**Hand-over after visit: spraying hexacopter for a crop-spraying contractor with a pilot school**

The customer sprays fields for smallholders and trains pilots on the same machines. He wants a battery-powered spraying hexacopter with two radio handsets, one for the instructor and one for the trainee. He mends the aircraft himself. Blades and rotor drives are his usual damage, so both must come off in the field with hand tools. We plan 400 a year.

What he needs:

- Payload: 11 litres (11 kg) of spray. Take-off mass no more than 30 kg.
- Supply: 44.4 V from his own packs, two in series, each 22.2 V, 22 Ah, 206 × 91 × 68 mm and 2.65 kg. Hover power 4 kW, which his charging generator is sized for.
- Endurance: 8 minutes with a full tank, with a fifth of the charge left.
- Thrust: at least 1.5 times the full weight, for gusts.
- Spraying: at least 2 L/min at up to 3.5 bar, through the 110-015 flat-fan tips that he stocks.
- Transport: ready for the pickup, no more than 1.2 m across and 0.8 m high, with nothing unplugged from the arms.
- Landing: trainees drop it. It must survive 1.5 m/s with a full tank, on grass or on ground that grips.
- Filling: an opening of at least 100 mm, since he pours from cans. No more than 50 ml may stay behind after draining.
- Environment: spray mist, dust, sun, and a hose-down every evening.

Our shop and regular suppliers cover machining, sheet and tube work, welding, forging, casting, plastics and rubber moulding, 3D printing, coating and electronics assembly. Radios, motors, pumps and sensors come from catalogues.

The designer's answer:

**What the brief asks of the airframe**

The mass budget is 18.84 kg with battery plus 11 kg of liquid, 29.84 kg or 293 N. Three cases size the structure:

- Full thrust: 94 N from each rotor.
- Landing full at 1.5 m/s: ½ × 29.84 × 1.5² = 34 J, plus the work of the weight as the gear gives.
- Daily washing, so every lead needs a sealed way out.

**Rotor circle and stowing**

Six shafts stand 702 mm from the hub's axis, and so 702 mm from each other. Rotors of 650 mm leave 52 mm between tips. Open, the aircraft spans 2 × (702 + 325) = 2,054 mm, so the arms must stow.

| Choice | Taken | Rejected | Why it loses |
|---|---|---|---|
| Stowing | Arms fold sideways on upright pins | Arms fold down | Nozzle tips hang 323 mm under the arm. From a fold 360 mm out they would swing in to 37 mm from the hub's axis, into the flow meter under the tank |
| Fold lock | Screwed sleeve on a taper | Over-centre latch | Its travel is fixed, so wear becomes play |
| Drive | Direct | Geared | Direct torque suffices by calculation, though narrowly |
| Tank mounting | On rubber buffers on the legs | Bolted rigidly between the legs | It would tie the legs together, and they couldn't spread on landing |
| Tubes | Aluminium | Carbon of the same size | Saves only about 0.6 kg of 1.55, and can split at cross bolts and clamps |

Each arm folds 115° and lies against the next one. The folded motors stand 453 mm from the centre, and with blades turned inward the aircraft is about 1.0 m across. A hook on each hinge snaps over its neighbour's motor saddle.

**Arms and fold**

Lift bends the 40 × 1 mm inner tube with 94 N × 0.512 m = 48 N m at the hub's wall, which is 41 MPa. At the hinge's inner bolt, 38 N m on the drilled section gives 42 MPa, about 125 MPa at the hole's edge. 6061-T6 yields at 276 MPa. Fatigue at the hole and the landing's jolt on the drives aren't in these sums, and must be added before release.

The hinge halves close into one cone, and an M42 × 2 sleeve wedges them on a 3° taper. It can be drawn 6 mm further, which takes up 6 × 2 × tan 3° = 0.63 mm of diameter. Cone and sleeve carry the lift, so the pin, 45 mm beside the tube, carries little in flight.

**Rotor drive**

- Need: 1.4 N m at 4,000 rpm for 52 N, and 2.5 N m at 5,400 rpm for 94 N.
- Motor: 150 rpm/V gives 0.064 N m/A, so 1.6 N m at 25 A and 3.2 N m at 50 A. 5,400 rpm takes 36 V before losses.
- Bearings: two 6900s. The lift of 94 N is small against their static rating of about 1.3 kN.
- Blades: each pulls about 2.2 kN at 5,400 rpm. Beside the bush that is 2,200 / ((36 − 15) × 6) = 17.5 MPa on average, about 53 MPa at the hole's edge. Wet PA6-GF30 breaks at roughly 110 MPa, but creep, heat and fatigue lower that. The root must be worked out for them, and spun beyond 5,400 rpm.

The 80 A controller sits in a tub under the motor, glued to a finned cover in the downwash.

**Tank and spray line**

One 110-015 tip passes about 0.64 L/min at 3.5 bar. Three give 1.9 L/min, so there are four, on 175 mm rods under the front and side motors. Liquid runs through strainer, flow meter, 5 L/min diaphragm pump and tees.

The tank holds about 15 litres to the brim. Its floor is a funnel with the sump in the funnel's front part, because the aircraft sprays nose down. The packs lie side by side on a tray in a shallow recess on top, open at both sides so that it drains.

**Landing gear**

Four 7075 legs splay 20° from the hub to two skids with 55 mm foam sleeves. With 50 mm sleeves and 29.84 kg, I estimate a peak of 4.6 kN and 16 g on the tank where the skids grip, with 9 of the 9.5 mm between tees and ground used. At 32.4 kg the aircraft brings 9% more energy, and the tees might touch. Sleeves of 55 mm have 15 mm of foam instead of 12.5. Squeezed by the same share, they take at least 20% more energy and use 10.8 of 12 mm, so the 9% ask for no higher peak. Where the skids slide, the legs spread. Each yields at about 500 MPa × 270 mm³ = 135 N m, and whether they spring back from a full landing is still to be worked out.

The skids need the strong alloy too. Loaded evenly, each end would bend the tube with 1.15 kN / cos 20° × 112 mm = 137 N m, or 315 MPa, over the yield of 6061. The tube bows and moves the load inward, to an estimated 266 MPa. That would leave 6061 little in hand, so the skids are of 7075-T6 like the legs, which yields at about 500 MPa.

**Materials and processes at 400 a year**

| Pieces | Material | Process | What it asks of the shape |
|---|---|---|---|
| Hub, hinges, sleeves, leg seats, tees, clamps | PA6-GF30 | Injection moulding; fits in hub, hinges, sleeves and seats drilled or bored | Thin ribbed walls, draft |
| Blades | PA6-GF30 on brass bushes | Moulded over the bush | Root wide rather than thick |
| Board cover | PA6-GF30 V0 | Injection moulding | Gland holes drilled afterwards |
| Canopy | ASA | Injection moulding | Screw wells, rounded inside |
| Motor mounts, caps, covers | Aluminium A380 | Die casting | No undercuts |
| Carriers, bells | 6061-T6 | Turning | Bearing and magnet seats true to the axis |
| Arms; legs, skids | 6061-T6; 7075-T6 | Sawn tube, drilled in jigs | Straight lengths |
| Tank | HDPE | Rotational moulding | Even wall, coarse threads moulded on |
| Cap ring; lid | PP; PA6 | Injection moulding | Unscrewing core for the ring |
| Bungs, grommets | EPDM | Rubber moulding | Simple parting |
| Tray, pump plate, camera bracket | 5052-H32 | Laser cut and bent | Flat patterns |
| Deck | Phenolic laminate | Laser cut | Flat |

Bought: motors' stators and magnets, controllers, bearings, pump, flow meter, nozzles, radars, camera, antennas, avionics, handsets and fasteners.

**Leads through a folding arm**

A circuit board in the foot of the hub puts the packs in series and feeds six drives, pump and avionics. Each motor's lead runs inside its arm and lies coiled in the outer tube, so the fold can draw 90 mm out. A sealed plug behind the pod lets the drive come off alone. Battery leads leave through glands, and hoses are tied outside four of the arms and pass each fold close to its pin.

**Assembly and field repair**

Board and cover go under the hub first, then the gear. Each arm is built whole with its lead and pushed into its socket. The tank comes in low between the front legs and is moved aft, buffers and all, onto the legs' clamps. Avionics, canopy, packs and propellers follow.

To change a drive, undo four clamp screws and the sealed plug, and on four arms the hose. Blades are changed in matched pairs, with the propeller's top plate off.

**Check against the brief**

- Payload 11 litres: missed with the mass. The tank holds about 15, but within 30 kg less than 8.6 can be filled.
- Take-off mass 30 kg: missed. My piece-by-piece estimate is 21.4 kg without leads and hoses, so at least 32.4 kg full. Carbon tube alone wouldn't cure it. Of the 21.4 − 5.3 = 16.1 kg without packs, 32.4 − 29.8 = 2.6 kg must go, plus the weight of leads and hoses. That is too much for hub, hinges and drive pods alone, so tank, landing gear and sheet parts must be lightened too, piece by piece against their loads. If that isn't enough, we must ask the buyer whether he takes less than 30 − 21.4 = 8.6 litres a fill, or a heavier aircraft with a larger generator and plugs.
- 44.4 V from his packs: met, 2 × 22.2 V in series.
- Hover power 4 kW: missed with the mass. 4 × (32.4 / 29.84)^1.5 = 4.5 kW, or 102 A at 44.4 V and more as the packs run down, close to the 110 A that their plugs are rated for. At 29.8 kg it would be back at 4 kW and 90 A, but with no power in hand, so it must be measured in a full hover after the weight cut.
- 8 minutes: met by calculation, 977 Wh × 0.8 / 4.5 kW = 10.4 minutes; to be flown.
- Thrust 1.5: met by calculation. 6 × 94 / 318 = 1.77, and 1.69 at the front rotors. With losses 5,400 rpm takes about 40 V, so thrust must also be measured on run-down packs.
- Spray 2 L/min: met by calculation. Four tips need 2.1 bar for it, and the pump is rated for 3.5.
- Stowed size: met, about 1.0 m across and 709 mm high, all leads plugged in.
- Landing at 1.5 m/s: to be tested. By estimate the skids bear 266 of about 500 MPa, and at 32.4 kg the tees stay 12 − 10.8 = 1.2 mm off the ground, which is little.
- Filler 100 mm: met, 110 mm.
- Residue 50 ml: to be tested; I estimate 15 ml in the tank. The rods hold another 4 × 13.7 = 55 ml behind their drip valves, and the hoses more, so the line needs a drain unless the pump can blow it empty.
- Field repair of blades and drives: met.
- Spray, dust, sun and washing: to be tested. The motors are open, and only their bearings are sealed.
- Two handsets: supplied; handing over between them in flight is to be tested.

Open weak spots:

- The centre of mass lies about 22 mm ahead of the hub's axis, so the front rotors lift 5% more. They then need about 1.5 of their rated 1.6 N m in a full hover, and more with leads and hoses. Unless the weight cut restores a margin, the drives need stronger motors.
- Each sleeve takes about six turns before it slides back, which is slow over six arms.
- The hub keeps some square inside edges at drilled shoulders and insert holes. Their notch stress has yet to be calculated, and may call for tools with rounded corners.

The model that follows doesn't have the weight cut yet. I wouldn't release it before the weight is settled.

design.py (build123d, millimetres) builds the pieces and their assembly, and ends with product, the parts list, where each made piece names the folder of its shop programs. Its other words: bodies: what moves as one, the first standing still; joins: how the copies of a body hold; joints: a tree, each at 0 in the pose drawn; stops: copies that meet at the end of a range; cables: drawn only; order: each copy with the way it comes from, and how far; show: about six seconds of the product at work; beside: lies by the product; slings: cloth or cord fast to two bodies; carries: the load of its use; yearly: how many are made in a year; spec: the ratings, loads, sizes and flows of such a product; drives: what moves each axis; tools: tool points with their payload; balances: it walks, flies, swims or balances. Part 1 of 5:

FILE: design.py
"""Agricultural spraying hexacopter with folding arms, an 11 litre tank and two handsets. The nose points to -y."""

import functools
import math

from build123d import *


# ---- Layout
ARM_Z = 558  # the arms' axes over the floor
ARM_ANGLES = range(0, 360, 60)
ROTOR_R = 702
FOLD_R = 360
FOLD_ANGLE = 115
DRAFT = 0.6
CLEAR_M3, CLEAR_M4, CLEAR_M5, CLEAR_M6 = 3.4, 4.5, 5.5, 6.6
BEND_R, CORNER_R = 2, 6  # sheet metal

# ---- Hub
HUB_FLAT, HUB_FLAT_HALF, HUB_NOTCH_R = 190, 42, 166
HUB_HALF = 40
HUB_WALL, HUB_WEB = 3.2, 2.5
HUB_ROUND = HUB_WEB / 2  # in the inside corners of walls, ribs, bosses and sockets
WELL_D = 140  # wiring well
RIB, RIB_TOP, RING_RIBS, SPOKE_ANGLES = 2.0, 32, (102, 132), range(15, 90, 30)  # the spokes of one quarter
SOCKET_BORE, SOCKET_FLOOR, SOCKET_MOUTH = 40.3, 110, 200
LEAD_HOLE = 25
# The mould has no slanted slides: each socket is a row of troughs (from, to, bore), open under the canopy, whose cross walls are drilled in line
SOCKET_POCKETS = [(73.5, 108, LEAD_HOLE), (110.5, 148.4, SOCKET_BORE), (151.6, 186.6, SOCKET_BORE)]
SOCKET_CONE = (105, 110)  # from, to: underneath, the socket's floor follows the drill's point
COLLAR_D, COLLAR_PITCH, COLLAR_SEAT_D, COLLAR_SEAT = 48, 1.5, 44, 5  # M48x1.5 for the root cap, on a bonded collar
ROOT_SEAL, ROOT_GLAND_D, ROOT_GLAND = 2, 43.3, 2.6  # O-ring 40 x 2
HUB_BOLT_R, BOLT_SEAT = 150, 23.7
CRUSH_D, CRUSH_WALL, CRUSH_HOLE, CRUSH_TAKE_UP = 6, 0.9, 6.5, 0.4  # each arm bolt closes its socket on the tube, then bears on a sleeve, with 1.5 N m
CRUSH_SEAT, LEAD_IN = 5.95, 0.6  # the sleeve is pressed into the nylon; the chamfer at a socket's mouth
CRUSH_NOSE_D, CRUSH_NOSE = 5.4, 2  # its nose finds a hole that lies 0.55 off, and draws the tube into line
END_PLAY, TUBE_CHAMFER = 0.3, 0.3  # at each end of the inner tube
BOSS_D = 10
INSERT_SIZES = {4: (5, 8), 5: (6, 10)}  # by the thread: diameter and length
CANOPY_SCREW_RINGS = [(152, (30, 150, 210, 330)), (178, (75, 105, 255, 285))]
DECK_SCREW_R, DECK_SCREW_ANGLES = 84, (30, 150, 210, 330)
WALL_HOLE_Z, STATUS_HOLE = 16, 12  # the lamp's plug passes its hole
NOTCH_Z, NOTCH_W, NOTCH_PANEL, NOTCH_LEAD = 35, 6, 2.5, 2.5  # leads that end in plugs are laid into notches in the hub's rim
AERIAL_Y = 14  # beside the arm
ROOT_CAP_D, ROOT_CAP_THREAD, ROOT_CAP_LIP = 53, 9, 3

# ---- Canopy. Rows: y; half width and height of the spine; the same of the shoulder; height at the edge
CANOPY_ROWS = [(-192, 57, 9, 96, 7.5, 6), (-140, 60, 26, 120, 16, 6), (-90, 64, 39, 138, 25, 6.5), (-40, 69, 47, 149, 32, 7), (10, 76, 50, 150, 33, 7),
               (55, 73, 49, 136, 31, 7), (100, 68, 44, 108, 29, 6.5), (150, 63, 32, 93, 21, 6), (192, 58, 11, 88, 8.5, 6)]
CANOPY_STEP, CANOPY_FALL = (7, 0.3), (20, 0.65)  # beside the spine and below the shoulder: width, and share of the drop
CANOPY_WALL, CANOPY_DRAFT, CANOPY_FLOOR = 2.2, 3, 4
CANOPY_ROUND, CANOPY_CORNER, SCREW_WELL_ROUND = CANOPY_WALL / 2, 2.5, 0.6  # inside: under the roof, up the rim's corners, and round the wells, where more would sink
CANOPY_BLENDS = [0.1, 0.04, 0.1, 0.05, 0.25, 0.015]  # inside: the share of each facet, from the edge to the spine, that a crease's blend takes
CANOPY_HOLE, SCREW_WELL_D, SCREW_WELL_BORE = 5, 12.5, 8.6  # shank and head have 1 of room: screws 350 apart stray by that much between two mouldings
GATE_PAD = (18, 0.8, 2)  # wide, proud and high: the gate is cut off on a pad at the tail, clear of the gasket
GASKET_T, GASKET_SQUEEZED, GASKET_W = 3, 2, 5.5  # closed-cell EPDM
RIM_INSET = 0.5

# ---- Deck and distribution board
DECK_R, DECK_T = 118, 2
DECK_SLOTS, DECK_SLOT = [(0, 52), (0, -52)], (56, 16)
MODULES = {"Flight controller": ((0, 0), (46, 72, 18)), "Power module": ((-66, 0), (34, 53, 15)), "CAN hub": ((66, 0), (44, 58, 14)), "Receiver": ((0, 86), (51, 41, 13))}
BOARD_D, BOARD_T, BOARD_POST, POST_L = 124, 2.0, 2.5, 10
BOARD_SCREW_R, BOARD_SCREW_ANGLES, BOARD_HOLE = 55, (60, 120, 240, 300), 3.2
MOTOR_PLUG_R, PLUG_SIZE, PLUG_PITCH, PLUG_HOLE = 42, (8.2, 15.6, 22), 7.2, 4.5  # XT60
COVER_D, COVER_T, COVER_BOX, COVER_DRAFT, COVER_SEAL_D = 182, 2, (116, 72, 36), 1, 143
COVER_ROUND = COVER_T / 2  # in its inside corners; outside, one wall more
GLAND_Y, GLAND_DROP = 15.5, 19  # the largest hexagon turns 2 clear of flange and floor
BATTERY_PAD_X, BATTERY_PAD_Y, BATTERY_PAD, BATTERY_PAD_HOLE, BATTERY_LEAD_D = 23, 14, 21, 6.2, 8.5  # for 6 AWG
PUMP_PLUG_AT, MODULE_PLUG_AT = (-4, 48), (-4, -48)  # XT30
LOOM_AT, LOOM_HOLE = (0, 11), 14

# ---- Arms, here aluminium
INNER_D, OUTER_D, TUBE_WALL = 40, 35, 1.0
TUBE_HOLE = 4.2
LEAD_D, BUNG_AT, BUNG_L = 7, 2, 8
HINGE_D, HINGE_START, HINGE_FLOOR, HINGE_FACE = 46, -80, 7, 11  # along the arm, from the pin
HINGE_BOLTS = (-66, -40)
PIN_Y, PIN_D, PIN_L, LUG_R, LUG_BASE = 45, 6, 35, 9.5, -26
FORK_GAP, FORK_OVER = 27.2, PIN_L - 0.2  # at the pin
KNUCKLE_D, KNUCKLE_H, LINK_START, LINK_END, LINK_WALL = 14.5, 26.6, 14.5, 25.5, 3.5
LOCK_D, LOCK_PITCH, LOCK_THREAD = 42, 2, 66.5  # M42x2 on the outer half, from there on
LOCK_RING, LOCK_GROOVE_D, LOCK_GROOVE = 2, 39, 3  # a greased O-ring 39 x 2 in the thread's relief brakes the sleeve with about 0.7 N m
NOSE_END, SHELL_START, SHELL_END, LOCK_TAPER = 61, 13.5, 85, 3
NOSE_BEVEL = (-1, 45)  # from this y the nose is cut back to this length, clear of the next arm's folded motor
SLEEVE_D, SLEEVE_TAIL_D, SLEEVE_START, SLEEVE_LIP, SLEEVE_TRAVEL = 54, 49, 32, 3, 32
SLEEVE_DRAW = 6  # the sleeve can be screwed so much further, which takes up 0.63 of diameter; its bored taper and the moulded cone stray by 0.44
HEEL_AT, HEEL_R, HEEL_T = (-12, -19.3), 2.7, 2.6  # where the stop lies when folded, from the pin
CLIP_W, CLIP_T, CLIP_H, CLIP_BACK, CLIP_ROOT, CLIP_WRAP, CLIP_STOWED = 16, 5, 26.4, 7, 14, 40, -14
CLIP_TONGUE, CLIP_STOP_X, CLIP_STOP_T = 4, 11.2, 3
OUTER_SEAT, OUTER_BORE = 15.5, 35.15  # the outer half's shoulder and bore
BUSH_FLANGE, BUSH_L, BUSH_BORE = 2, 8, 28  # it lines the outer tube's mouth, where the lead runs out
RIVET_X, RIVET_ANGLES, RIVET_D, RIVET_HOLE, RIVET_HEAD, RIVET_SUNK = 44, (-45, 45), 4, 4.1, 8.4, 0.7  # under the sleeve
OUTER_START = OUTER_SEAT + BUSH_FLANGE

# ---- Drive pod, heights from the arm's axis
POD_D, POD_WALL, POD_TOP, POD_DECK, POD_BOTTOM = 76, 2.2, -0.5, 3, -22
SADDLE_D, SADDLE_START, SADDLE_END = 41, -82, -41
CLAMP_SCREWS = [(x, y) for x in (-74, -52) for y in (-23, 23)]
CLAMP_EAR_D, CLAMP_EAR, CLAMP_CAP_EAR, CLAMP_FLANGE, CLAMP_FLANGE_T, CLAMP_WEB = 9, 9, 7, 5, 4, 36  # the screws take 1.5 N m
CLAMP_BELL_GAP, CLAMP_END_WALL, CLAMP_END_DRAFT = 1.1, 1.4, 2.5  # at the foot of the cap's end wall, and that wall's draft inside
PEG_X, PEG_D, PEG_H, PEG_HOLE = -63, 5, 2.5, 5.1  # a peg in the saddle sets the rotor upright and keeps the pod on its tube
POD_SCREW_R, POD_SCREW_ANGLES, POD_BOSS_D, POD_TAP = 32, (45, 135, 225, 315), 7.5, 9
POD_COVER_T, FIN_H, FIN_T, FIN_PITCH, POD_FOOT = 2.5, 6, 2.2, 6.5, 9
POD_GASKET_T, POD_GASKET_SQUEEZED, POD_GASKET_W, POD_COVER_INSET, POD_STOP_D = 2, 1.4, 3, 0.3, 5.4  # closed-cell EPDM; the cover stops on four collars
POD_DRAINS, POD_DRAIN_D = [(31.5, 0), (-37, 0)], 2.5  # between the fins
POD_BUNG_FLANGE, POD_BUNG_SQUEEZED, POD_BUNG_L, POD_BUNG_WALL, POD_LEAD_Z = 4.5, 4, 7, 2.5, -10.5
ESC_SIZE, ESC_CASE, ESC_HEADER, ESC_HEADER_AT = (56, 33, 15), 8, (22, 10), (14, -3)
PHASE_PLUG, LAMP_PLUG, SMALL_PLUG_L = (16, 5), (6, 5), 10
SOCKET_DEPTH, SOCKET_GRIP, SOCKET_HIGH = 4, 0.04, 11.2  # the plugs' sockets stand so high over the cover
LAMP_SOCKET_X, POD_PLUG_AT, POD_PLUG_SIZE = 8, (-92, 0, -6.5), (10, 17, 24)
LAMP_Z, LAMP_HOLE = -12, 8.5  # the lamp's plug passes its hole
PHASE_X, PHASE_SLOT, PHASE_LEAD_D, PHASE_PITCH = -21.5, (20, 7), 3.5, 4.5  # the motor's plug passes the slot, with its three 14 AWG leads
GROMMET_LIP, GROMMET_FLANGE, GROMMET_SQUEEZED, RUBBER_GRIP = 1.5, 1.5, 1.2, 0.3  # a rubber plug is so much over size a side
CARRIER_D, CARRIER_BASE, CARRIER_SPIGOT, CARRIER_SCREW_R = 56, 5, 28, 21
STATOR_D, STATOR_BORE, STATOR_Z, STATOR_H, STATOR_SLOTS = 66, 30, 7.5, 15, 24
MAGNET_BORE, MAGNET_T, MAGNET_POLES, YOKE_D = 67, 1.5, 28, 73
SHAFT_D, BEARING_D, BEARING_W, BEARING_ZS = 10, 22, 6, (0, 17.5)  # 6900-2RS
WAVE_H = 0.8
BELL_BOTTOM, BELL_TOP, BELL_PLATE, BELL_BOSS_D, BELL_BOSS = 2, 29.5, 3, 28, 4
BELL_VENT_R, BELL_VENT_D, BELL_VENTS = 24, 9, 8
SPIGOT_D, SPIGOT_H, SHAFT_END = 14, 3, -2.4
PROP_SCREW_R, PROP_SCREW_ANGLES = 10.5, (45, 135, 225, 315)
BLADE_R, BLADE_BOLT_D, BLADE_BOLT_L, BLADE_ROOT_D, BLADE_ROOT, BLADE_WASHER, BLADE_SWING = 30, 8, 12, 36, 6, 0.5, 90  # the root is wide instead of thick
BLADE_BUSH_D, BLADE_BUSH_GROOVE = 15, (14, 2)  # a blade pulls 2.2 kN at 5400 rpm, which gives 53 MPa beside its bush; in a hover 29 MPa
BLADE_SHIM, BLADE_SPRING = 0.5, 0.65  # squeezed by 0.25, the disc spring nips the root with 130 N, about 190 N mm of friction
PROP_W, PROP_BASE, PROP_PLATE, PROP_BLOCK = 24, 8.5, 3, 23.6
PROP_ANGLE = 90
# Blade sections: distance from the pivot, leading edge, trailing edge, thickness, pitch. A pair lifts about 52 N at 4000 rpm and 94 N at 5400.
BLADE_ROWS = [(5, 16.5, -16.5, 5.6, 0), (12, 18.15, -18.15, 5.6, 0), (20, 18.3, -19.5, 5.5, 1), (36, 18.8, -25, 5.2, 11), (62, 20, -33, 4.8, 18.5), (110, 19, -29, 4.4, 15), (170, 16, -22, 3.6, 11.5),
              (230, 12, -15, 2.8, 9.5), (280, 8, -9, 2.0, 8), (295, 5, -6, 1.6, 7.5)]
BLADE_LAND = 1.0
BLADE_GATE_FLAT = 0.8  # the gate is sunk so far on a flat at the root's heel, and passes the hub's block with 1 of room

# ---- Nozzles, heights from the arm's axis
NOZZLE_ARMS, VALVE_ANGLES = (0, 3, 4, 5), (70, 250, 120, 120)
ELBOW_D, ELBOW_L, ELBOW_PORT, ELBOW_FLAT, ELBOW_WAY = 22, 52, 27, 8.5, 6
ELBOW_FLANGE_D, ELBOW_FLANGE, ELBOW_SCREW_R = 40, 4, 15.5
PORT_D, PORT_PITCH, PORT_TAP, PORT_DRILL, ELBOW_FLAT_L = 9.73, 0.907, 7.5, 10, 18  # G1/8
ROD_D, ROD_WALL, ROD_L = 18, 4, 175
PIPE_D, PIPE_PITCH, PIPE_DRILL, PIPE_TAP, PIPE_DEPTH = 16.66, 1.337, 15.25, 13.9, 16  # G3/8 (ISO 228) at both ends of the rod
ROD_NOSE_D, ROD_NOSE, ROD_THREAD = 14.6, 2.6, 21  # a plain nose presses the gasket on the socket's floor
ROD_SEAL_D, ROD_SEAL_BORE, ROD_SEAL, ROD_SQUEEZED = 14.5, 9, 3, 2.4  # a quarter turn either way, to set the fan, leaves both gaskets 14 to 26% squeezed
ROD_NUT = (22, 5)  # across flats and thick: a lock nut at each end keeps that setting
VALVE_Z = -21
HOSE_D, SUCTION_D, TEE_REACH = 8, 12, 21
SIDE_TEE_AT = (231, 0, 178)
TIE_W, TIE_T, HINGE_TIE_X, HINGE_TIE_ANGLE, ARM_TIE_X = 4.8, 1.2, -53, 35, -170  # from the fold and from the motor

# ---- Landing gear
SKID_X, SKID_D, SKID_L, GEAR_WALL = 301.09, 25, 532, 1.0
FOAM_D, FOAM_L = 55, 168  # closed-cell EPDM, 150 kPa when squeezed by a quarter
LEG_D, LEG_Y, LEG_SPLAY = 20, 70, 20
LEG_SOCKET_D, LEG_SINK, LEG_GRIP = 27, 8, 40
SEAT_T, SEAT_SOCKET_D, SEAT_FLOOR, SEAT_RELIEF, SEAT_BOSS_D, SEAT_RIB = 5, 29, 2.5, 1.5, 12, 2.4
SEAT_SCREWS = [(-27, -9), (-27, 9), (6, -23), (6, 23)]  # outward and along the skid
SEAT_PLAN = [(-32, 15), (-2, 30), (12, 30), (32, 5)]  # one half, seen along the leg; its toe bears under the hub's wall
SEAT_GUSSETS, SEAT_GUSSET_T = (0, 48, 125, 180, 235, 312), 3
TEE_D, TEE_L, TEE_FLOOR, TEE_PLAY = 31, 56, 15.5, 0.3
TEE_ROUND, TEE_FLOOR_ROUND = 2, 1  # where the leg's socket meets the sleeve, outside and inside
TEE_RIDGE = (6, 0.6)  # wide and high: the leg stands on it, clear of the round
LEG_TO_TANK = 19
TANK_MOUNT_ZS, TANK_CLAMP_H, TANK_CLAMP_TURN = (329, 316), 30, 8  # the buffers' tops on a front and a rear leg; each clamp is turned so far toward the tank
BUFFER_D, BUFFER_H, BUFFER_PLATE, BUFFER_THREAD, BUFFER_NUT, BUFFER_REACH = 25, 20, 2, 6, 6, 32  # 130 N/mm along the leg and 20 across it
SHELF_D, SHELF_T, SHELF_PAD, SHELF_RIB, SHELF_RIB_Y = 26, 4, 5, 3, 8.5  # at both ends of a buffer
TANK_LUG_SIZE, TANK_LUG_SKIRT = (3.4, 50, 49), (1.6, 6)  # above and below its shelf: it reaches from the tank's shoulder to its waist
LOOM_TIE_ZS = (440, 365)  # on a rear leg

# ---- Tank. Facets of the right half: the bearing of the normal, a point of the widest line, the normal's rise above and below it
# It is filled to 11 of its 15 litres
TANK_TOP, TANK_WAIST, TANK_BOTTOM, TANK_WALL, TANK_ROUND, TANK_RIM = 400, 300, 250, 3, 12, 6
WAIST_TILT = 5  # the widest line rises toward the nose
NECK_AT, NECK_TILT = (0, -240, 380), 15
TANK_PLAN = [(-90, (0, -322), 2, -58), (-58, (96, -278), 12, -52), (-24, (180, -150), 22, -48), (0, None, LEG_SPLAY, -55), (30, (178, 95), 18, -50), (90, (0, 215), 14, -45)]
# The floor is a funnel whose sump lies at its front, since the aircraft sprays nose down; the tank stands on its rear slope while the filler is opened
TANK_FUNNEL = [((46, 0, TANK_BOTTOM), 0, -78), ((0, -76, TANK_BOTTOM), -90, -73), ((0, 76, TANK_BOTTOM), 90, NECK_TILT - 90), ((0, 102, TANK_TOP), 90, 55)]
SUMP_Y, SUMP_D, SUMP_PITCH, SUMP_DEPTH, SUMP_H, SUMP_BORE = -40, 48, 3, 1.7, 22, 30
OUTLET_D, OUTLET_SKIRT, OUTLET_FLOOR, OUTLET_PORT, OUTLET_REACH, OUTLET_TURN = 55, 15, 3, 14, 24, 45
OUTLET_SEAL_D, OUTLET_SEAL_BORE, OUTLET_SEAL, OUTLET_SQUEEZED = 44, 25.5, 2.5, 2  # it is stretched over the strainer
RECESS_FRONT, RECESS_REAR, RECESS_FLOOR = -156, 80, 380  # the packs' recess is open to both sides, so it drains
SCOOP_L, SCOOP_X, SCOOP_FLOOR = 66, 138, 360
NECK_D, NECK_PITCH, NECK_DEPTH, NECK_BORE, NECK_H = 130, 6, 3.5, 110, 28  # a buttress thread, with flanks of 10 and 45 degrees
NECK_PLAY, SUMP_PLAY = 1.6, 0.6  # the threads are so much under size: 1% over they still run, and 1% under the filler's flanks overlap by 2 a side
NECK_ROUND, NECK_LIP, NECK_RELIEF = 3, 4.5, 9
CAP_D, CAP_SKIRT, CAP_T, CAP_SPOKE, CAP_POST, CAP_RIB, CAP_WINDOW = 137, 22, 3, 9, 14, 2.5, 116
LID_D, LID_T, LID_SPIGOT_D, LID_SPIGOT, VENT_D = 122, 2.5, 106, 5, 8  # the lid passes the ring's thread, whose crests lie at 123; its spigot stays free in the neck when the nylon is wet
SEAL_T, SEAL_SQUEEZED = 3, 2  # closed-cell EPDM, which a hand can squeeze
TETHER_W, TETHER_T, TETHER_SQUEEZED, TETHER_R, TETHER_EYE_D = 16, 2, 1.6, 6, 26
TETHER_FOOT, TETHER_HIGH = (36, 16), 10  # its screw lies so far over the tank's widest line
WELD_HOLE, WELD_FLANGE = 12, 3  # spin-welded bosses
TRAY_SIZE, TRAY_T, TRAY_LIP, TRAY_SPACER = (218, 216), 2, 12, 10  # on spacers, so that a strap slides under it from the side
TRAY_SCREWS = [(x, y) for x in (-101, 101) for y in (-88, 88)]  # beside the packs
PACK_SIZE, PACK_Y = (91, 206, 68), -40
STRAP_W, STRAP_T, STRAP_YS = 25, 1.5, (-52, 52)
PAD_SIZE, LIP_PAD_H = (170, 36, 2), 8
PLUG_AT, BATTERY_PLUG_SIZE, BATTERY_PLUG_PITCH, PACK_LEAD_Y = (212, 0, 427), (14, 26, 50), 12, -26

# ---- Under the tank
PLATE_W, PLATE_T, PLATE_FRONT, PLATE_REAR, PLATE_DROP = 176, 2, -145, 155, 46
PLATE_SCREWS = [(x, y) for x in (-35, 35) for y in (-64, 56)]
PUMP_SIZE, PUMP_X, PUMP_Y, PUMP_FOOT, PUMP_SCREWS = (123, 76, 52), -33, 112, 10, [(x, y) for x in (-30, 30) for y in (-31, 31)]
CLINCH_HOLE = 5.4
METER_AT, METER_SCREWS = (-78, 0), [(0, -14), (0, 14)]
RADAR_SIZE, RADAR_Y, RADAR_SCREWS, RADAR_DROP = (76, 40, 16), -100, [(-28, 0), (28, 0)], 26
PLATE_HOLE = 66  # round the outlet
PLATE_WINDOWS, PLATE_WINDOW = [(64, y) for y in range(-110, 111, 44)] + [(-64, y) for y in (-110, -66)], 34

# ---- Nose camera and antenna masts
CAMERA_SIZE, CAMERA_OUT, CAMERA_LAMPS = (132, 28, 32), 24, 52
BRACKET_T, BRACKET_H, BRACKET_L, BRACKET_SCREW_X = 2, 20, 32, 28
BRACKET_PLAY = 0.05  # at each side of the camera, for the bracket's paint
MAST_R, MAST_ARMS, MAST_D, MAST_WALL, MAST_FOOT_TOP, MAST_FOOT_W, MAST_SINK = 233, (0, 3), 8, 1, 38, 16, 15
DISC_D, DISC_H, DISC_Z = 72, 18, 133

HANDSET_OUTLINE = [(0, 8), (48, 8), (56, 0), (96, 0), (108, 14), (112.5, 88), (108, 104), (76, 128), (36, 128), (36, 121), (0, 121)]
HANDSET_T, HANDSET_SEAM, STICK_AT = 35, 20, (83, 84)
HANDSET_LAMPS, HANDSET_LAMP_Y, HANDSET_LAMP_PITCH = 4, 23, 12
HANDSET_KEYS = [(70, 41), (95, 45), (92, 25), (75, 16), (-97, 46), (-94, 26), (-76, 41)]
PHONE_SIZE, HOLDER_Y, HOLDER_TILT = (150, 80, 8), 140, 30
HANDSETS_AT, HANDSET_TURN = [(-850, -430), (480, -940)], -20

# ---- Sizes that follow
SKID_Z = FOAM_D / 2
LEG_SPAN = (ARM_Z - HUB_HALF - SKID_Z) / math.cos(math.radians(LEG_SPLAY))
LEG_L = LEG_SPAN - LEG_SINK - TEE_FLOOR
INNER_START = SOCKET_FLOOR + END_PLAY
INNER_L = FOLD_R + HINGE_FLOOR - END_PLAY - INNER_START
LOCK_END = LOCK_THREAD - LOCK_GROOVE
OUTER_END = SADDLE_END - POD_BUNG_SQUEEZED
OUTER_L = ROTOR_R + OUTER_END - FOLD_R - OUTER_START
HUB_NOSE = HUB_FLAT * math.sin(math.radians(60)) + HUB_FLAT_HALF * math.cos(math.radians(60))
CARRIER_TOP = BEARING_ZS[1] + BEARING_W
BELL_HUB = CARRIER_TOP + WAVE_H
PROP_Z = BELL_TOP + BELL_BOSS
PROP_GAP = BLADE_ROOT + 2 * BLADE_WASHER + BLADE_SHIM + BLADE_SPRING
BLADE_Z = PROP_BASE + BLADE_WASHER + BLADE_ROOT / 2
BLADE_BOLT_SINK = BLADE_BOLT_L - PROP_GAP - PROP_PLATE
SOCKET_STOP = 0.3 * (SOCKET_BORE - INNER_D)  # a tube would stop so far down the drill's cone
CLIP_OUT = FOLD_ANGLE + ARM_ANGLES.step / 2  # square to the arm that is folded past it
FOLDED_MOTOR = (Vector(ROTOR_R - FOLD_R, -PIN_Y).rotate(Axis.Z, FOLD_ANGLE) + Vector(FOLD_R, PIN_Y)).rotate(Axis.Z, -ARM_ANGLES.step)
CLIP_SEAT = -(FOLDED_MOTOR - Vector(FOLD_R, -PIN_Y)).rotate(Axis.Z, -CLIP_OUT).X
CLAMP_EDGE = CLAMP_SCREWS[1][1] + CLAMP_FLANGE
CLAMP_END = -POD_D / 2 - CLAMP_BELL_GAP
POD_FLOOR = POD_BOTTOM - POD_GASKET_SQUEEZED
ELBOW_Z = POD_FLOOR - POD_FOOT
ROD_IN = PIPE_DEPTH - ROD_SQUEEZED
ROD_Z = ELBOW_Z - ELBOW_L + ROD_IN
LID_Z = NECK_H + SEAL_SQUEEZED
CAP_TOP = LID_Z + LID_T + CAP_T
TRAY_Z = RECESS_FLOOR + WELD_FLANGE + TRAY_SPACER
OUTLET_Z = SUMP_H + OUTLET_SQUEEZED
PLATE_Z = TANK_BOTTOM - WELD_FLANGE - PLATE_T
BOARD_Z = -HUB_HALF - GASKET_SQUEEZED + BOARD_POST
CUT = Mode.SUBTRACT
UP = (Align.CENTER, Align.CENTER, Align.MIN)
DOWN = (Align.CENTER, Align.CENTER, Align.MAX)
ALONG_X = Rot(0, 90, 0)
OVER = Rot(180, 0, 0)


# ---- Features that many pieces share
def lean(depth, angle=DRAFT):
    return depth * math.tan(math.radians(angle))


def polar(r, angle):
    return r * math.cos(math.radians(angle)), r * math.sin(math.radians(angle))


def leg_x(z):
    return SKID_X - lean(z - SKID_Z, LEG_SPLAY)


def round_body(profile):
    with BuildPart(mode=Mode.PRIVATE) as body:
        with BuildSketch(Plane.XZ):
            Polygon(*profile, align=None)
        revolve(axis=Axis.Z)
    return body.part


def turned(profile, at=Location(), mode=Mode.ADD):
    """A section [(r, z), ...] revolved about the z of its place."""
    add(at * round_body(profile), mode=mode)


def rod(a, b, d, d_end=None, mode=Mode.ADD):
    """A cylinder or cone from point a to point b."""
    way = Vector(b) - Vector(a)
    turned([(0, 0), (d / 2, 0), ((d_end or d) / 2, way.length), (0, way.length)], Plane(a, z_dir=way).location, mode)


def drill_body(at, along, d, depth):
    """A drilled hole, of full diameter to its depth, with the drill's point."""
    return Plane(at, z_dir=along).location * round_body([(0, -1), (d / 2, -1), (d / 2, depth), (0, depth + 0.3 * d)])


def drilled(*hole):
    add(drill_body(*hole), mode=CUT)


def countersunk(at, along, d):
    rod(Vector(at) - Vector(along), Vector(at) + Vector(along) * (d / 2 - 1), d + 2, 2, CUT)


def tapped(at, along, d, pitch, length, depth):
    drilled(at, along, d - pitch, depth)
    rod(at, Vector(at) + Vector(along) * length, d, mode=CUT)


def thread_core(d, pitch, z0, z1):
    """The drafted hole that a mould leaves for a thread to be cut in."""
    start = d - 1.1 * pitch - 0.2
    rod((0, 0, z0), (0, 0, z1), start, start - 2 * lean(z1 - z0), CUT)


def holes(places, d):
    """Through holes along z."""
    with Locations(*places):
        Cylinder(d / 2, 400, mode=CUT)


def inset(points, by):
    """An anticlockwise polygon with every side moved inward."""
    out = []
    for before, here, after in zip(points[-1:] + points, points, points[1:] + points[:1]):
        a, b = (Vector(here) - Vector(before)).normalized(), (Vector(after) - Vector(here)).normalized()
        p = Vector(here) + Vector(-a.Y - b.Y, a.X + b.X) * (by / (1 + a.dot(b)))
        out.append((p.X, p.Y))
    return out


def drafted(points, z0, z1, angle=DRAFT):
    """A prism on a polygon that narrows from z0 to z1."""
    foot, head = [[(x, y, z) for x, y in ring] for ring, z in ((points, z0), (inset(points, lean(abs(z1 - z0), angle)), z1))]
    sides = [(foot[k - 1], foot[k], head[k], head[k - 1]) for k in range(len(points))]
    return Solid(Shell([Face(Wire.make_polygon(corners)) for corners in (foot, head, *sides)]))


def oblong(x0, x1, y0, y1):
    return [(x0, y0), (x1, y0), (x1, y1), (x0, y1)]


def rib(a, b, z0, z1, t=RIB, angle=DRAFT):
    way = Vector(b) - Vector(a)
    return Pos(*a) * Rot(0, 0, math.degrees(math.atan2(way.Y, way.X))) * drafted(oblong(0, way.length, -t / 2, t / 2), z0, z1, angle)


def inside_corners(part, least=20):
    """The edges at which two faces meet in a hollow of at least so many degrees."""
    sides = {}
    for face in part.faces():
        for edge in face.edges():
            sides.setdefault(edge, []).append((face.normal_at(edge @ 0.5), edge % 0.5))
    return ShapeList(edge for edge, pair in sides.items() if len(pair) == 2 and pair[1][0].cross(pair[0][0]).dot(pair[0][1]) > math.sin(math.radians(least)))


def tube(d, wall, length):
    with BuildPart(mode=Mode.PRIVATE) as p:
        with BuildSketch():
            Circle(d / 2)
            Circle(d / 2 - wall, mode=CUT)
        extrude(amount=length)
    return p.part


def grip_ribs(d, z0, z1, count, high=1.0, wide=2.4):
    """Ribs for the fingers on a drafted ring."""
    with PolarLocations(0, count):
        add(drafted(oblong(d / 2 - 1.5, d / 2 + high, -wide / 2, wide / 2), z0, z1))


def block(size, r, edge=0.0, align=UP):
    """A case with upright corners of radius r and softened edges."""
    with BuildPart(mode=Mode.PRIVATE) as p:
        Box(*size, align=align)
        fillet(p.edges().filter_by(Axis.Z), r)
        if edge:
            fillet(p.edges().group_by(Axis.Z)[-1] + p.edges().group_by(Axis.Z)[0], edge)
    return p.part


# ---- Hub and canopy
def hub_outline(by=0.0):
    points = []
    for a in ARM_ANGLES:
        points += [(v.X, v.Y) for v in (Vector(HUB_FLAT, side * HUB_FLAT_HALF).rotate(Axis.Z, a) for side in (-1, 1))]
        if (a + 30) % 180 != 90:
            points.append(polar(HUB_NOTCH_R, a + 30))
    return inset(points, by)


def bolt_column(end_d, middle_d):
    return Pos(HUB_BOLT_R, 0) * round_body([(0, -BOLT_SEAT), (end_d / 2, -BOLT_SEAT), (middle_d / 2, 0), (end_d / 2, BOLT_SEAT), (0, BOLT_SEAT)])


def socket_blank():
    """Round below the web and square above it: the lead's way, and the tube's socket."""
    small, big = LEAD_HOLE / 2 + HUB_WEB, SOCKET_BORE / 2 + HUB_WALL
    start, step, end = WELL_D / 2 - HUB_WALL, SOCKET_POCKETS[1][0] - HUB_WALL, HUB_FLAT - HUB_WALL / 2
    with BuildPart(mode=Mode.PRIVATE) as p:
        turned([(0, start), (small, start), (small, SOCKET_CONE[0]), (big, SOCKET_CONE[1]), (big, end), (0, end)], Rot(180, 0, 0) * ALONG_X)
        split(bisect_by=Plane.XY, keep=Keep.BOTTOM)
        add([drafted(oblong(x0, end, -r - 0.3, r + 0.3), 0, r + 0.15) for x0, r in ((start, small), (step, big))])
    return p.part


def socket_pocket(x0, x1, d):
    """A trough along an arm, open upward, with round corners and stock for the drill."""
    r, top = d / 2 - 0.3, HUB_HALF + 1
    side = polar(r, -DRAFT)
    with BuildPart(mode=Mode.PRIVATE) as p:
        with BuildSketch(Plane.YZ):
            with BuildLine():
                floor = ThreePointArc((-side[0], side[1]), (0, -r), side)
                Polyline(floor @ 1, (side[0] + lean(top - side[1]), top), (-side[0] - lean(top - side[1]), top), floor @ 0)
            make_face()
        extrude(amount=HUB_FLAT)
        add(drafted(oblong(x0 - lean(top), x1 + lean(top), -d, d), top, -d), mode=Mode.INTERSECT)
        rod((HUB_BOLT_R, 0, -d), (HUB_BOLT_R, 0, top + 1), BOSS_D + 0.4, BOSS_D + 0.4 - 2 * lean(d + top + 1), CUT)
        ends = p.edges().filter_by(Plane.XY, reverse=True).filter_by(lambda edge: abs(edge.center().Y) > BOSS_D or abs(edge.center().X - HUB_BOLT_R) > BOSS_D)
        fillet(ends, HUB_ROUND)
    return p.part


CANOPY_SCREWS = [polar(r, a) for r, angles in CANOPY_SCREW_RINGS for a in angles]
DECK_SCREWS = [polar(DECK_SCREW_R, a) for a in DECK_SCREW_ANGLES]
LEG_CORNERS = [(sx, sy) for sx in (1, -1) for sy in (-1, 1)]
LEG_SCREWS = [[(sx * (leg_x(ARM_Z - HUB_HALF) + u), sy * LEG_Y + v) for u, v in SEAT_SCREWS] for sx, sy in LEG_CORNERS]
# On the hub's wall: y along it, and x outward
NOTCHES = [Rot(0, 0, a) * Pos(r - lean(NOTCH_Z), y, NOTCH_Z) for a, r, y in ((-90, HUB_NOSE, 0), (180, HUB_FLAT, AERIAL_Y), (0, HUB_FLAT, AERIAL_Y))]
# Drilled after moulding: place, direction, diameter, depth
HUB_HOLES = [*[((*polar(HUB_BOLT_R, a), BOLT_SEAT), (0, 0, -1), CRUSH_SEAT, 2 * BOLT_SEAT + 1) for a in ARM_ANGLES],
             *[((x, -HUB_NOSE, WALL_HOLE_Z), (0, 1, 0), CLEAR_M4, HUB_WALL + 1) for x in (-BRACKET_SCREW_X, BRACKET_SCREW_X)],
             ((0, HUB_NOSE, WALL_HOLE_Z), (0, -1, 0), STATUS_HOLE, HUB_WALL + 1)]
SOCKET_HOLES = [((s * HUB_FLAT, 0, 0), (-s, 0, 0), d, depth) for s in (1, -1)
                for d, depth in ((COLLAR_SEAT_D, COLLAR_SEAT + 0.5), (SOCKET_BORE, HUB_FLAT - SOCKET_FLOOR - SOCKET_STOP), (LEAD_HOLE, HUB_FLAT - WELL_D / 2 + 3))]


def notch(x0, x1, wide):
    """A round-bottomed slot from a lead's axis up to the hub's rim."""
    with BuildPart(mode=Mode.PRIVATE) as p:
        with BuildSketch(Plane.YZ.offset(x0)):
            Circle(wide / 2)
            Trapezoid(wide, HUB_HALF - NOTCH_Z, 93, align=(Align.CENTER, Align.MIN))
        extrude(amount=x1 - x0)
    return p.part


def seat_ribs():
    """Full-height ribs that tie a leg's four bosses to each other and to the wall, and on which its seat bears; lower ones run on to the ribs inside."""
    side, rear, fore, aft = LEG_SCREWS[1]
    cross, past = (fore[0], rear[1]), lean(RIB_TOP)
    ring = (polar(RING_RIBS[0], SPOKE_ANGLES[0])[0] - polar(side[1], 30)[1]) / polar(1, 30)[0]
    full = [(side, (HUB_FLAT, side[1])), (rear, cross), (cross, polar(HUB_NOTCH_R, 30)), (fore, aft), (aft, (HUB_FLAT, aft[1]))]
    ties = [(side, (ring - past, side[1])), (rear, (rear[1] - past, rear[1])), (fore, (fore[0], lean(fore[0], SPOKE_ANGLES[0]) - past))]
    return [rib(*run, 0, -HUB_HALF, SEAT_RIB) for run in full] + [rib(*run, 0, -RIB_TOP) for run in ties]


# Place, side of the web, and the insert's thread
HUB_BOSSES = [(p, 1, 4) for p in CANOPY_SCREWS + DECK_SCREWS] + [(p, -1, 4) for p in DECK_SCREWS] + [(p, -1, 5) for p in sum(LEG_SCREWS, [])]


def hub_quarter():
    """The rear right quarter: a web at the arms' height with ribs above and below, and solid sockets, with their inside corners rounded."""
    low, boss_r = HUB_WEB / 2, {4: BOSS_D / 2, 5: SEAT_BOSS_D / 2}
    with BuildPart(mode=Mode.PRIVATE) as p:
        ribs = seat_ribs()
        for top, rings in ((RIB_TOP, RING_RIBS), (-RIB_TOP, RING_RIBS[:1])):
            ribs += [rib(polar(WELL_D / 2, a), polar(HUB_FLAT + 10, a), 0, top) for a in SPOKE_ANGLES]
            ribs += [rib(polar(r, a - 0.2), polar(r, a + SPOKE_ANGLES.step + 0.2), 0, top) for r in rings for a in (-SPOKE_ANGLES[0], *SPOKE_ANGLES)]
        add(ribs)
        add([Pos(*at) * round_body([(0, 0), (boss_r[m] + lean(HUB_HALF), 0), (boss_r[m], side * HUB_HALF), (0, side * HUB_HALF)]) for at, side, m in HUB_BOSSES if min(at) > 0])
        add([Rot(0, 0, a) * socket_blank() for a in ARM_ANGLES[:2]])
        add(drafted(hub_outline(HUB_WALL / 2), -HUB_HALF - 1, HUB_HALF + 1, 0), mode=Mode.INTERSECT)
        add([drafted(hub_outline(), 0, s * HUB_HALF) - drafted(hub_outline(HUB_WALL), s * low, s * (HUB_HALF + 1), -DRAFT) for s in (1, -1)])
        r, e = WELL_D / 2 + HUB_WALL, lean(HUB_HALF)
        turned([(0, -HUB_HALF), (r - e, -HUB_HALF), (r, 0), (r - e, HUB_HALF), (0, HUB_HALF)])
        Box(2 * HUB_FLAT, 2 * HUB_FLAT, 4 * HUB_HALF, align=(Align.MIN, Align.MIN, Align.CENTER), mode=Mode.INTERSECT)
        corners = inside_corners(p.part)
        fillet(corners - corners.filter_by(Plane.XY).filter_by(lambda edge: abs(edge.center().Z) > HUB_WEB), HUB_ROUND)
    return p.part


@functools.cache
def hub_moulding():
    """Four quarters, with the wiring well, six sockets and the bosses cored out."""
    low = HUB_WEB / 2
    with BuildPart() as p:
        add(hub_quarter())
        mirror(about=Plane.XZ)
        mirror(about=Plane.YZ)
        add([Rot(0, 0, a) * bolt_column(BOSS_D + 0.6, BOSS_D + 1.2) for a in ARM_ANGLES])
        r, e = WELL_D / 2, lean(HUB_HALF)
        cores = [round_body([(0, -HUB_HALF), (r + e, -HUB_HALF), (r, 0), (r + e, HUB_HALF), (0, HUB_HALF)])]
        troughs = [*[socket_pocket(*row) for row in SOCKET_POCKETS], bolt_column(CRUSH_SEAT - 0.3, CRUSH_SEAT - 0.8)]
        cores += [Rot(0, 0, a) * trough for a in ARM_ANGLES for trough in troughs]
        for at, side, m in HUB_BOSSES:
            r, seat = INSERT_SIZES[m][0] / 2, HUB_HALF - INSERT_SIZES[m][1]
            section = [(0, HUB_HALF), (r, HUB_HALF), (r, seat), (r - 0.2, seat), (r - 0.2 - lean(seat - low), low), (0, low)]
            cores.append(Pos(*at) * round_body([(x, side * z) for x, z in section]))
        add(cores + [place * notch(-HUB_WALL - 1, 1, NOTCH_W) for place in NOTCHES], mode=CUT)
    return p.part


def make_hub():
    with BuildPart() as p:
        add(hub_moulding())
        add([drill_body(*row) for row in HUB_HOLES] + [Rot(0, 0, a) * drill_body(*row) for a in ARM_ANGLES[:3] for row in SOCKET_HOLES], mode=CUT)
    return p.part


def blended(points, shares):
    """A closed outline whose corners are blended: each side gives up its share at both ends."""
    points = [Vector(point) for point in points]
    with BuildLine(mode=Mode.PRIVATE) as line:
        blends = [Bezier(here + (before - here) * back, here, here + (after - here) * on)
                  for before, here, after, back, on in zip(points[-1:] + points, points, points[1:] + points[:1], shares[-1:] + shares, shares)]
        for a, b in zip(blends, blends[1:] + blends[:1]):
            Line(a @ 1, b @ 0)
    return line.edges()


def canopy_skin(wall):
    """With wall, the room inside it, whose corners are all rounded."""
    with BuildPart(mode=Mode.PRIVATE) as p:
        edge, shares = HUB_FLAT + 6, [*CANOPY_BLENDS, *CANOPY_BLENDS[-2::-1], CANOPY_BLENDS[-1]]
        for y, x1, z1, x2, z2, z3 in CANOPY_ROWS:
            (step, a), (fall, b) = CANOPY_STEP, CANOPY_FALL
            creases = [(edge, z3), (x2 + fall, z2 - b * (z2 - z3)), (x2, z2), (x1 + step, z1 - a * (z1 - z2)), (x1, z1)]
            half = [(edge, -10), *[(x - wall / 4, z - wall) for x, z in creases]]
            outline = [*half, *[(-x, z) for x, z in reversed(half)]]
            with BuildSketch(Plane.XZ.offset(-y)):
                make_face(blended(outline, shares)) if wall else Polygon(*outline, align=None)
        loft()
        with BuildPart(mode=Mode.INTERSECT) as rim:
            add(drafted(hub_outline(RIM_INSET + wall), 0, 60, CANOPY_DRAFT))
            if wall:
                fillet(rim.edges().filter_by(Plane.XY, reverse=True), CANOPY_CORNER)
        if wall:
            fillet([e for e in p.edges(Select.NEW) if e.center().Z > wall], CANOPY_ROUND)
    return p.part


def make_canopy():
    """Faceted shell with eight screw wells, whose feet stop it on the hub."""
    (wide, proud, high), tail, deep = GATE_PAD, HUB_NOSE - RIM_INSET, 40
    wells = [Pos(*at) * round_body([(0, -GASKET_SQUEEZED), (SCREW_WELL_D / 2, -GASKET_SQUEEZED), (SCREW_WELL_D / 2 + 1, deep), (0, deep)]) for at in CANOPY_SCREWS]
    with BuildPart() as p:
        add(canopy_skin(0))
        add(drafted(oblong(-wide / 2, wide / 2, tail - CANOPY_WALL / 2, tail + proud), 0, high, CANOPY_DRAFT))
        with BuildPart(mode=CUT) as room:
            add(canopy_skin(CANOPY_WALL))
            add(wells, mode=CUT)
            fillet([e for e in room.edges(Select.NEW) if e.center().Z > CANOPY_WALL], SCREW_WELL_ROUND)
        add([split(well, Plane.XY, Keep.BOTTOM, Mode.PRIVATE) for well in wells])
        with Locations(*CANOPY_SCREWS):
            rod((0, 0, CANOPY_FLOOR - GASKET_SQUEEZED), (0, 0, deep), SCREW_WELL_BORE, SCREW_WELL_BORE + 1.8, CUT)
        holes(CANOPY_SCREWS, CANOPY_HOLE)
    return p.part


def make_canopy_gasket():
    with BuildPart() as p:
        with BuildSketch():
            Polygon(*hub_outline(RIM_INSET), align=None)
            Polygon(*hub_outline(RIM_INSET + GASKET_W), align=None, mode=CUT)
        extrude(amount=GASKET_T)
    return p.part


COLLAR_L, COLLAR_SPIGOT, COLLAR_BORE = SOCKET_MOUTH - HUB_FLAT, COLLAR_SEAT_D - 0.2, INNER_D + 0.15


def make_socket_collar():
    """z = 0 is its shoulder on the hub's wall."""
    r, b, s, g, l = COLLAR_D / 2, COLLAR_BORE / 2, COLLAR_SPIGOT / 2, ROOT_GLAND_D / 2, COLLAR_L
    with BuildPart() as p:
        turned([(b, -COLLAR_SEAT), (s, -COLLAR_SEAT), (s, 0), (r, 0), (r, l - 0.8), (r - 0.8, l), (g + 0.3, l), (g, l - 0.3), (g, l - ROOT_GLAND), (b + 0.3, l - ROOT_GLAND), (b, l - ROOT_GLAND - 0.3)])
    return p.part


def make_root_seal():
    with BuildPart() as p:
        Torus((INNER_D + ROOT_SEAL) / 2, ROOT_SEAL / 2)
    return p.part


def make_root_cap(machined=True):
    """Screws on the collar and shuts the tube's seal in; z = 0 is the collar's end."""
    t = ROOT_CAP_THREAD
    with BuildPart() as p:
        rod((0, 0, -t), (0, 0, ROOT_CAP_LIP), ROOT_CAP_D, ROOT_CAP_D - 0.6)
        grip_ribs(ROOT_CAP_D, -t, ROOT_CAP_LIP - 1, 36, 0.8, 2)
        thread_core(COLLAR_D, COLLAR_PITCH, -t, 0)
        if machined:
            rod((0, 0, -t), (0, 0, 0), COLLAR_D, mode=CUT)
        holes([(0, 0)], INNER_D + 0.2)
    return p.part


def make_deck():
    with BuildPart() as p:
        with BuildSketch() as s:
            RegularPolygon(DECK_R, 6, major_radius=False, rotation=30)
            fillet(s.vertices(), 20)
            with Locations(*DECK_SLOTS):
                SlotOverall(*DECK_SLOT, mode=CUT)
        extrude(amount=DECK_T)
        holes(DECK_SCREWS, CLEAR_M4)
    return p.part


BOARD_SCREWS = [polar(BOARD_SCREW_R, a) for a in BOARD_SCREW_ANGLES]
BATTERY_PADS = [(x * BATTERY_PAD_X, y * BATTERY_PAD_Y) for x in (1, -1) for y in (1, -1)]
# Nylon cable glands, by their thread: its length, across flats, height, the hexagon's top, the locknut across flats and thick, the bore
GLANDS = {16: (8, 19, 23, 5.5, 22, 5, BATTERY_LEAD_D), 20: (9, 25, 27, 6.5, 26, 6, 9)}
GLAND_PITCH, GLAND_RING, GLAND_PLAY = 1.5, 1, 0.5


def on_cover_wall(bearing, reach, along):
    """z points out of the cover's drafted wall."""
    return Rot(0, 0, bearing) * Pos(reach / 2 + COVER_T - lean(GLAND_DROP, COVER_DRAFT), along, -GLAND_DROP) * Rot(0, 90 + COVER_DRAFT, 0) * Rot(0, 0, 90)


LEAD_GLANDS = [on_cover_wall(a, COVER_BOX[0], s * y) for a, s in ((0, 1), (180, -1)) for y in (GLAND_Y, -GLAND_Y)]

LOOM_GLAND = on_cover_wall(90, COVER_BOX[1], 0)
GLAND_HOLES = [*[(place, 16 + GLAND_PLAY) for place in LEAD_GLANDS], (LOOM_GLAND, 20 + GLAND_PLAY)]


def cover_box(grow):
    l, w, deep = COVER_BOX
    with BuildPart(mode=Mode.PRIVATE) as p:
        with BuildSketch():
            RectangleRounded(l + 2 * grow, w + 2 * grow, 4 + grow)
        extrude(amount=-deep - grow, taper=COVER_DRAFT)
        fillet(p.edges().group_by(Axis.Z)[0], COVER_ROUND + grow)
    return p.part


def make_board_cover(machined=True):
    """It shuts the well from below and carries the distribution board; every lead leaves its box through a gland. z = 0 is the gasket's seat."""
    with BuildPart() as p:
        rod((0, 0, 0), (0, 0, -COVER_T), COVER_D, COVER_D - 0.1)
        add(cover_box(COVER_T))
        add(cover_box(0), mode=CUT)
        fillet(p.faces().sort_by(Axis.Z)[-1].inner_wires()[0].edges(), COVER_ROUND + COVER_T)
        with Locations(*DECK_SCREWS):
            rod((0, 0, 0), (0, 0, GASKET_SQUEEZED), BOSS_D - 1)
        with Locations(*BOARD_SCREWS):
            turned([(0, BOARD_POST), (3.1, BOARD_POST), (3.3, 0), (3.1, BOARD_POST - POST_L - 0.5), (0, BOARD_POST - POST_L - 0.5)])
        fillet(inside_corners(p.part), COVER_ROUND)
        with Locations(*BOARD_SCREWS):
            rod((0, 0, BOARD_POST), (0, 0, BOARD_POST - POST_L + 1.3), 2.4, mode=CUT)
        holes(DECK_SCREWS, CLEAR_M4)
        if machined:
            for place, d in GLAND_HOLES:
                with Locations(place):
                    Cylinder(d / 2, 2 * COVER_T + 2, mode=CUT)
    return p.part


def make_cover_gasket():
    with BuildPart() as p:
        add(tube(COVER_SEAL_D + GASKET_W, GASKET_W, GASKET_T))
    return p.part


def make_distribution_board():
    with BuildPart() as p:
        with BuildSketch():
            Circle(BOARD_D / 2)
        extrude(amount=BOARD_T)
        holes(BOARD_SCREWS, BOARD_HOLE)
        holes([LOOM_AT], LOOM_HOLE)
        holes(BATTERY_PADS, BATTERY_PAD_HOLE)
        with PolarLocations(MOTOR_PLUG_R, len(ARM_ANGLES)):
            holes([(0, -PLUG_PITCH / 2), (0, PLUG_PITCH / 2)], PLUG_HOLE)
    return p.part


def make_motor_plug():
    """XT60 socket with the lead's plug in it."""
    w, l, h = PLUG_SIZE
    with BuildPart() as p:
        with BuildSketch():
            Polygon((-w / 2, -l / 2), (w / 2, -l / 2), (w / 2, l / 2 - 2.5), (w / 2 - 2.5, l / 2), (2.5 - w / 2, l / 2), (-w / 2, l / 2 - 2.5), align=None)
        extrude(amount=h)
    return p.part


def hexagon(across, z0, z1):
    with BuildSketch(Plane.XY.offset(z0), mode=Mode.PRIVATE) as s:
        RegularPolygon(across / 2, 6, major_radius=False)
    extrude(s.sketch, amount=z1 - z0)


def make_gland(d):
    """Body, seals and dome nut, tightened on the lead; z = 0 is the wall's outside."""
    length, across, high, top, _, _, bore = GLANDS[d]
    r, end = 0.48 * across, GLAND_RING - length
    with BuildPart() as p:
        turned([(0, end), (d / 2 - 0.7, end), (d / 2, end + 0.7), (d / 2, 0), (r, 0), (r, 0.7 * high), (0.85 * r, 0.9 * high), (0.68 * r, high), (0, high)])
        hexagon(across, GLAND_RING, top)
        hexagon(across, top + 1, 0.64 * high)
        holes([(0, 0)], bore)
        rod((0, 0, end), (0, 0, top), d - 5, mode=CUT)
    return p.part


def make_gland_nut(d):
    across, thick = GLANDS[d][4:6]
    with BuildPart() as p:
        hexagon(across, -COVER_T - thick, -COVER_T)
        holes([(0, 0)], d)
    return p.part


def make_wire_grommet():
    """Slit, it is put round its lead and slid into a notch; the canopy's gasket closes over it. The wall lies behind x = 0."""
    with BuildPart() as p:
        add([notch(-NOTCH_PANEL, 0, NOTCH_W), notch(0, 1.2, NOTCH_W + 3), notch(-NOTCH_PANEL - 1.2, -NOTCH_PANEL, NOTCH_W + 3)])
        rod((-5, 0, 0), (5, 0, 0), NOTCH_LEAD, mode=CUT)
    return p.part


def module(name):
    """A cased board with a row of keyed sockets in each end."""
    w, l, h = MODULES[name][1]
    with BuildPart() as p:
        add(block((w, l, h), 4, 1))
        with Locations((0, 0, h / 2)), GridLocations(11, l, int(w // 12), 2):
            Box(9, 4, 5, mode=CUT)
    return p.part


def make_flight_controller():
    return module("Flight controller")


def make_power_module():
    return module("Power module")


def make_can_hub():
    return module("CAN hub")


def make_receiver():
    return module("Receiver")


def make_status_lamp():
    with BuildPart() as p:
        add(block((28, 18, 7), 4, 1.5))
        rod((0, 0, -HUB_WALL), (0, 0, 0), STATUS_HOLE - 0.2)
    return p.part


# ---- Folding arms
INNER_HOLES = [r - INNER_START for r in (HUB_BOLT_R, *(FOLD_R + x for x in HINGE_BOLTS))]


def make_inner_tube():
    """It has play on its sleeves and at both ends; the arm is set level in a fixture before its bolts close the sockets."""
    with BuildPart() as p:
        add(ALONG_X * tube(INNER_D, TUBE_WALL, INNER_L))
        chamfer(p.edges().filter_by(GeomType.CIRCLE).group_by(SortBy.RADIUS)[-1], TUBE_CHAMFER)
        holes([(x, 0) for x in INNER_HOLES], CRUSH_HOLE)
    return p.part


CRUSH_L = 2 * BOLT_SEAT - CRUSH_TAKE_UP


def make_crush_sleeve():
    r, b = CRUSH_D / 2, CRUSH_D / 2 - CRUSH_WALL
    with BuildPart() as p:
        turned([(b, 0), (CRUSH_NOSE_D / 2, 0), (r, CRUSH_NOSE), (r, CRUSH_L), (b, CRUSH_L)])
    return p.part


def make_lead_bung():
    """Shuts the inner tube against the hub, and grips the motor's lead so that folding doesn't pull at its plug."""
    r, b = INNER_D / 2 - TUBE_WALL + RUBBER_GRIP, LEAD_D / 2 - 0.1
    with BuildPart() as p:
        turned([(b, 0), (r, 0), (r, BUNG_L - 0.8), (r - 0.8, BUNG_L), (r - 2.5, BUNG_L), (r - 2.5, 2), (b + 2.5, 2), (b + 2.5, 6), (b, 6)])
    return p.part


def on_rivet(angle, r):
    """On the outer half, with z outward."""
    return Pos(RIVET_X, 0, 0) * Rot(angle - 90, 0, 0) * Pos(0, 0, r)


PEG_ALONG = ROTOR_R + PEG_X - FOLD_R - OUTER_START


def make_outer_tube():
    """Its three holes are drilled in one jig, so they clock the rotor to the hinge."""
    with BuildPart() as p:
        add(ALONG_X * tube(OUTER_D, TUBE_WALL, OUTER_L))
        rod((PEG_ALONG, 0, 0), (PEG_ALONG, 0, -OUTER_D), PEG_HOLE, mode=CUT)
        with Locations((-OUTER_START, 0, 0)), Locations(*[on_rivet(a, OUTER_D / 2) for a in RIVET_ANGLES]):
            Cylinder(RIVET_HOLE / 2, 6, mode=CUT)
    return p.part


def make_tube_bush():
    """z = 0 is the tube's end."""
    r, b = OUTER_D / 2, BUSH_BORE / 2
    with BuildPart() as p:
        with BuildSketch(Plane.XZ) as s:
            Polygon((b, -BUSH_FLANGE), (r, -BUSH_FLANGE), (r, 0), (r - TUBE_WALL + 0.04, 0), (r - TUBE_WALL + 0.04, BUSH_L - 0.6), (r - TUBE_WALL - 0.5, BUSH_L), (b + 1, BUSH_L), (b, 2), align=None)
            fillet(s.vertices().sort_by_distance((b, -BUSH_FLANGE))[0], 2.5)
        revolve(axis=Axis.Z)
    return p.part


def lock_r(x):
    """Both halves and the sleeve share one taper, so the sleeve wedges them together."""
    return LOCK_D / 2 + 0.2 + lean(LOCK_END - x, LOCK_TAPER)


HINGE_SOCKET = ((HINGE_START, 0, 0), (1, 0, 0), SOCKET_BORE, HINGE_FLOOR - HINGE_START - SOCKET_STOP)
RIVET_R = lock_r(RIVET_X) - RIVET_SUNK


def inner_hinge_core():
    """The inner tube's socket, and the nose, whose tip closes round the outer tube."""
    mouth, nose = INNER_D / 2 - 0.05, OUTER_D / 2 + 0.1
    return [(0, HINGE_START), (mouth, HINGE_START), (mouth - lean(LINK_START - HINGE_START, 0.52), LINK_START), (nose, NOSE_END + 1), (0, NOSE_END + 1)]


def make_inner_hinge(machined=True):
    """A barrel on the inner tube, a fork for the pin, a fork for the clip with a web that stops it square to the folded arm, and a half-round nose for the sleeve."""
    r, lock = HINGE_D / 2, lock_r(LINK_END)
    side = Vector(polar(1, CLIP_OUT - 90))
    tips = [(x, (CLIP_W / 2 + 0.02 - side.X * x) / side.Y - PIN_Y) for x in (CLIP_STOP_X, CLIP_STOP_X + CLIP_STOP_T)]
    web = [*tips, (tips[1][0] + lean(PIN_Y), 0), (tips[0][0] - lean(PIN_Y), 0)]
    with BuildPart() as p:
        with BuildSketch():
            with BuildSketch(mode=Mode.PRIVATE) as plan:
                with Locations((0, PIN_Y), (0, -PIN_Y)):
                    Circle(LUG_R)
                Polygon((LUG_BASE, 0), (-8.8, -PIN_Y - 3.5), (5, -PIN_Y - 8), *web[1:3], (HINGE_FACE - 0.5, 0), (LUG_R, PIN_Y), (-8.8, PIN_Y + 3.5), align=None)
            add(plan.sketch)
        extrude(amount=r, both=True)
        with BuildPart(mode=Mode.INTERSECT):
            with BuildSketch(Plane.YZ):
                far, e = PIN_Y + 2 * LUG_R, lean(2 * LUG_R)
                half = [(-far, FORK_GAP / 2 + e), (0, FORK_GAP / 2 - lean(PIN_Y)), (far, FORK_GAP / 2 + e), (far, FORK_OVER / 2 - e), (0, FORK_OVER / 2 + lean(PIN_Y)), (-far, FORK_OVER / 2 - e)]
                Polygon(*half, align=None)
                mirror(about=Plane.XZ)
            extrude(amount=HINGE_D, both=True)
        add(drafted(web, -FORK_GAP / 2 - 1, FORK_GAP / 2 + 1, 0))
        turned([(0, HINGE_START), (r, HINGE_START), (r, HINGE_FACE), (lock, HINGE_FACE + 0.6), (lock - 2.5, HINGE_FACE + 1.6), (0, HINGE_FACE + 1.6)], ALONG_X)
        with BuildPart():
            turned([(0, HINGE_FACE), (lock, HINGE_FACE), (lock, LINK_END), (lock_r(NOSE_END - 1.5), NOSE_END - 1.5), (LOCK_D / 2 - 1.7, NOSE_END), (0, NOSE_END)], ALONG_X)
            split(bisect_by=Plane.XZ)
            split(bisect_by=Plane((NOSE_END, NOSE_BEVEL[0], 0), z_dir=(-NOSE_BEVEL[0] - lock, NOSE_END - NOSE_BEVEL[1], 0)))
        with Locations(*[(x, 0) for x in HINGE_BOLTS]), Locations(Rot(90, 0, 0)):
            add([drafted(oblong(-6, 6, -BOLT_SEAT, BOLT_SEAT), 0, z) for z in (-5.5, 5.5)])
        turned(inner_hinge_core(), ALONG_X, CUT)
        if machined:
            drilled(*HINGE_SOCKET)
            countersunk(*HINGE_SOCKET[:2], SOCKET_BORE + 2 * LEAD_IN)
            holes([(0, PIN_Y), (0, -PIN_Y)], PIN_D)
            holes([(x, 0) for x in HINGE_BOLTS], CRUSH_SEAT)
    return p.part
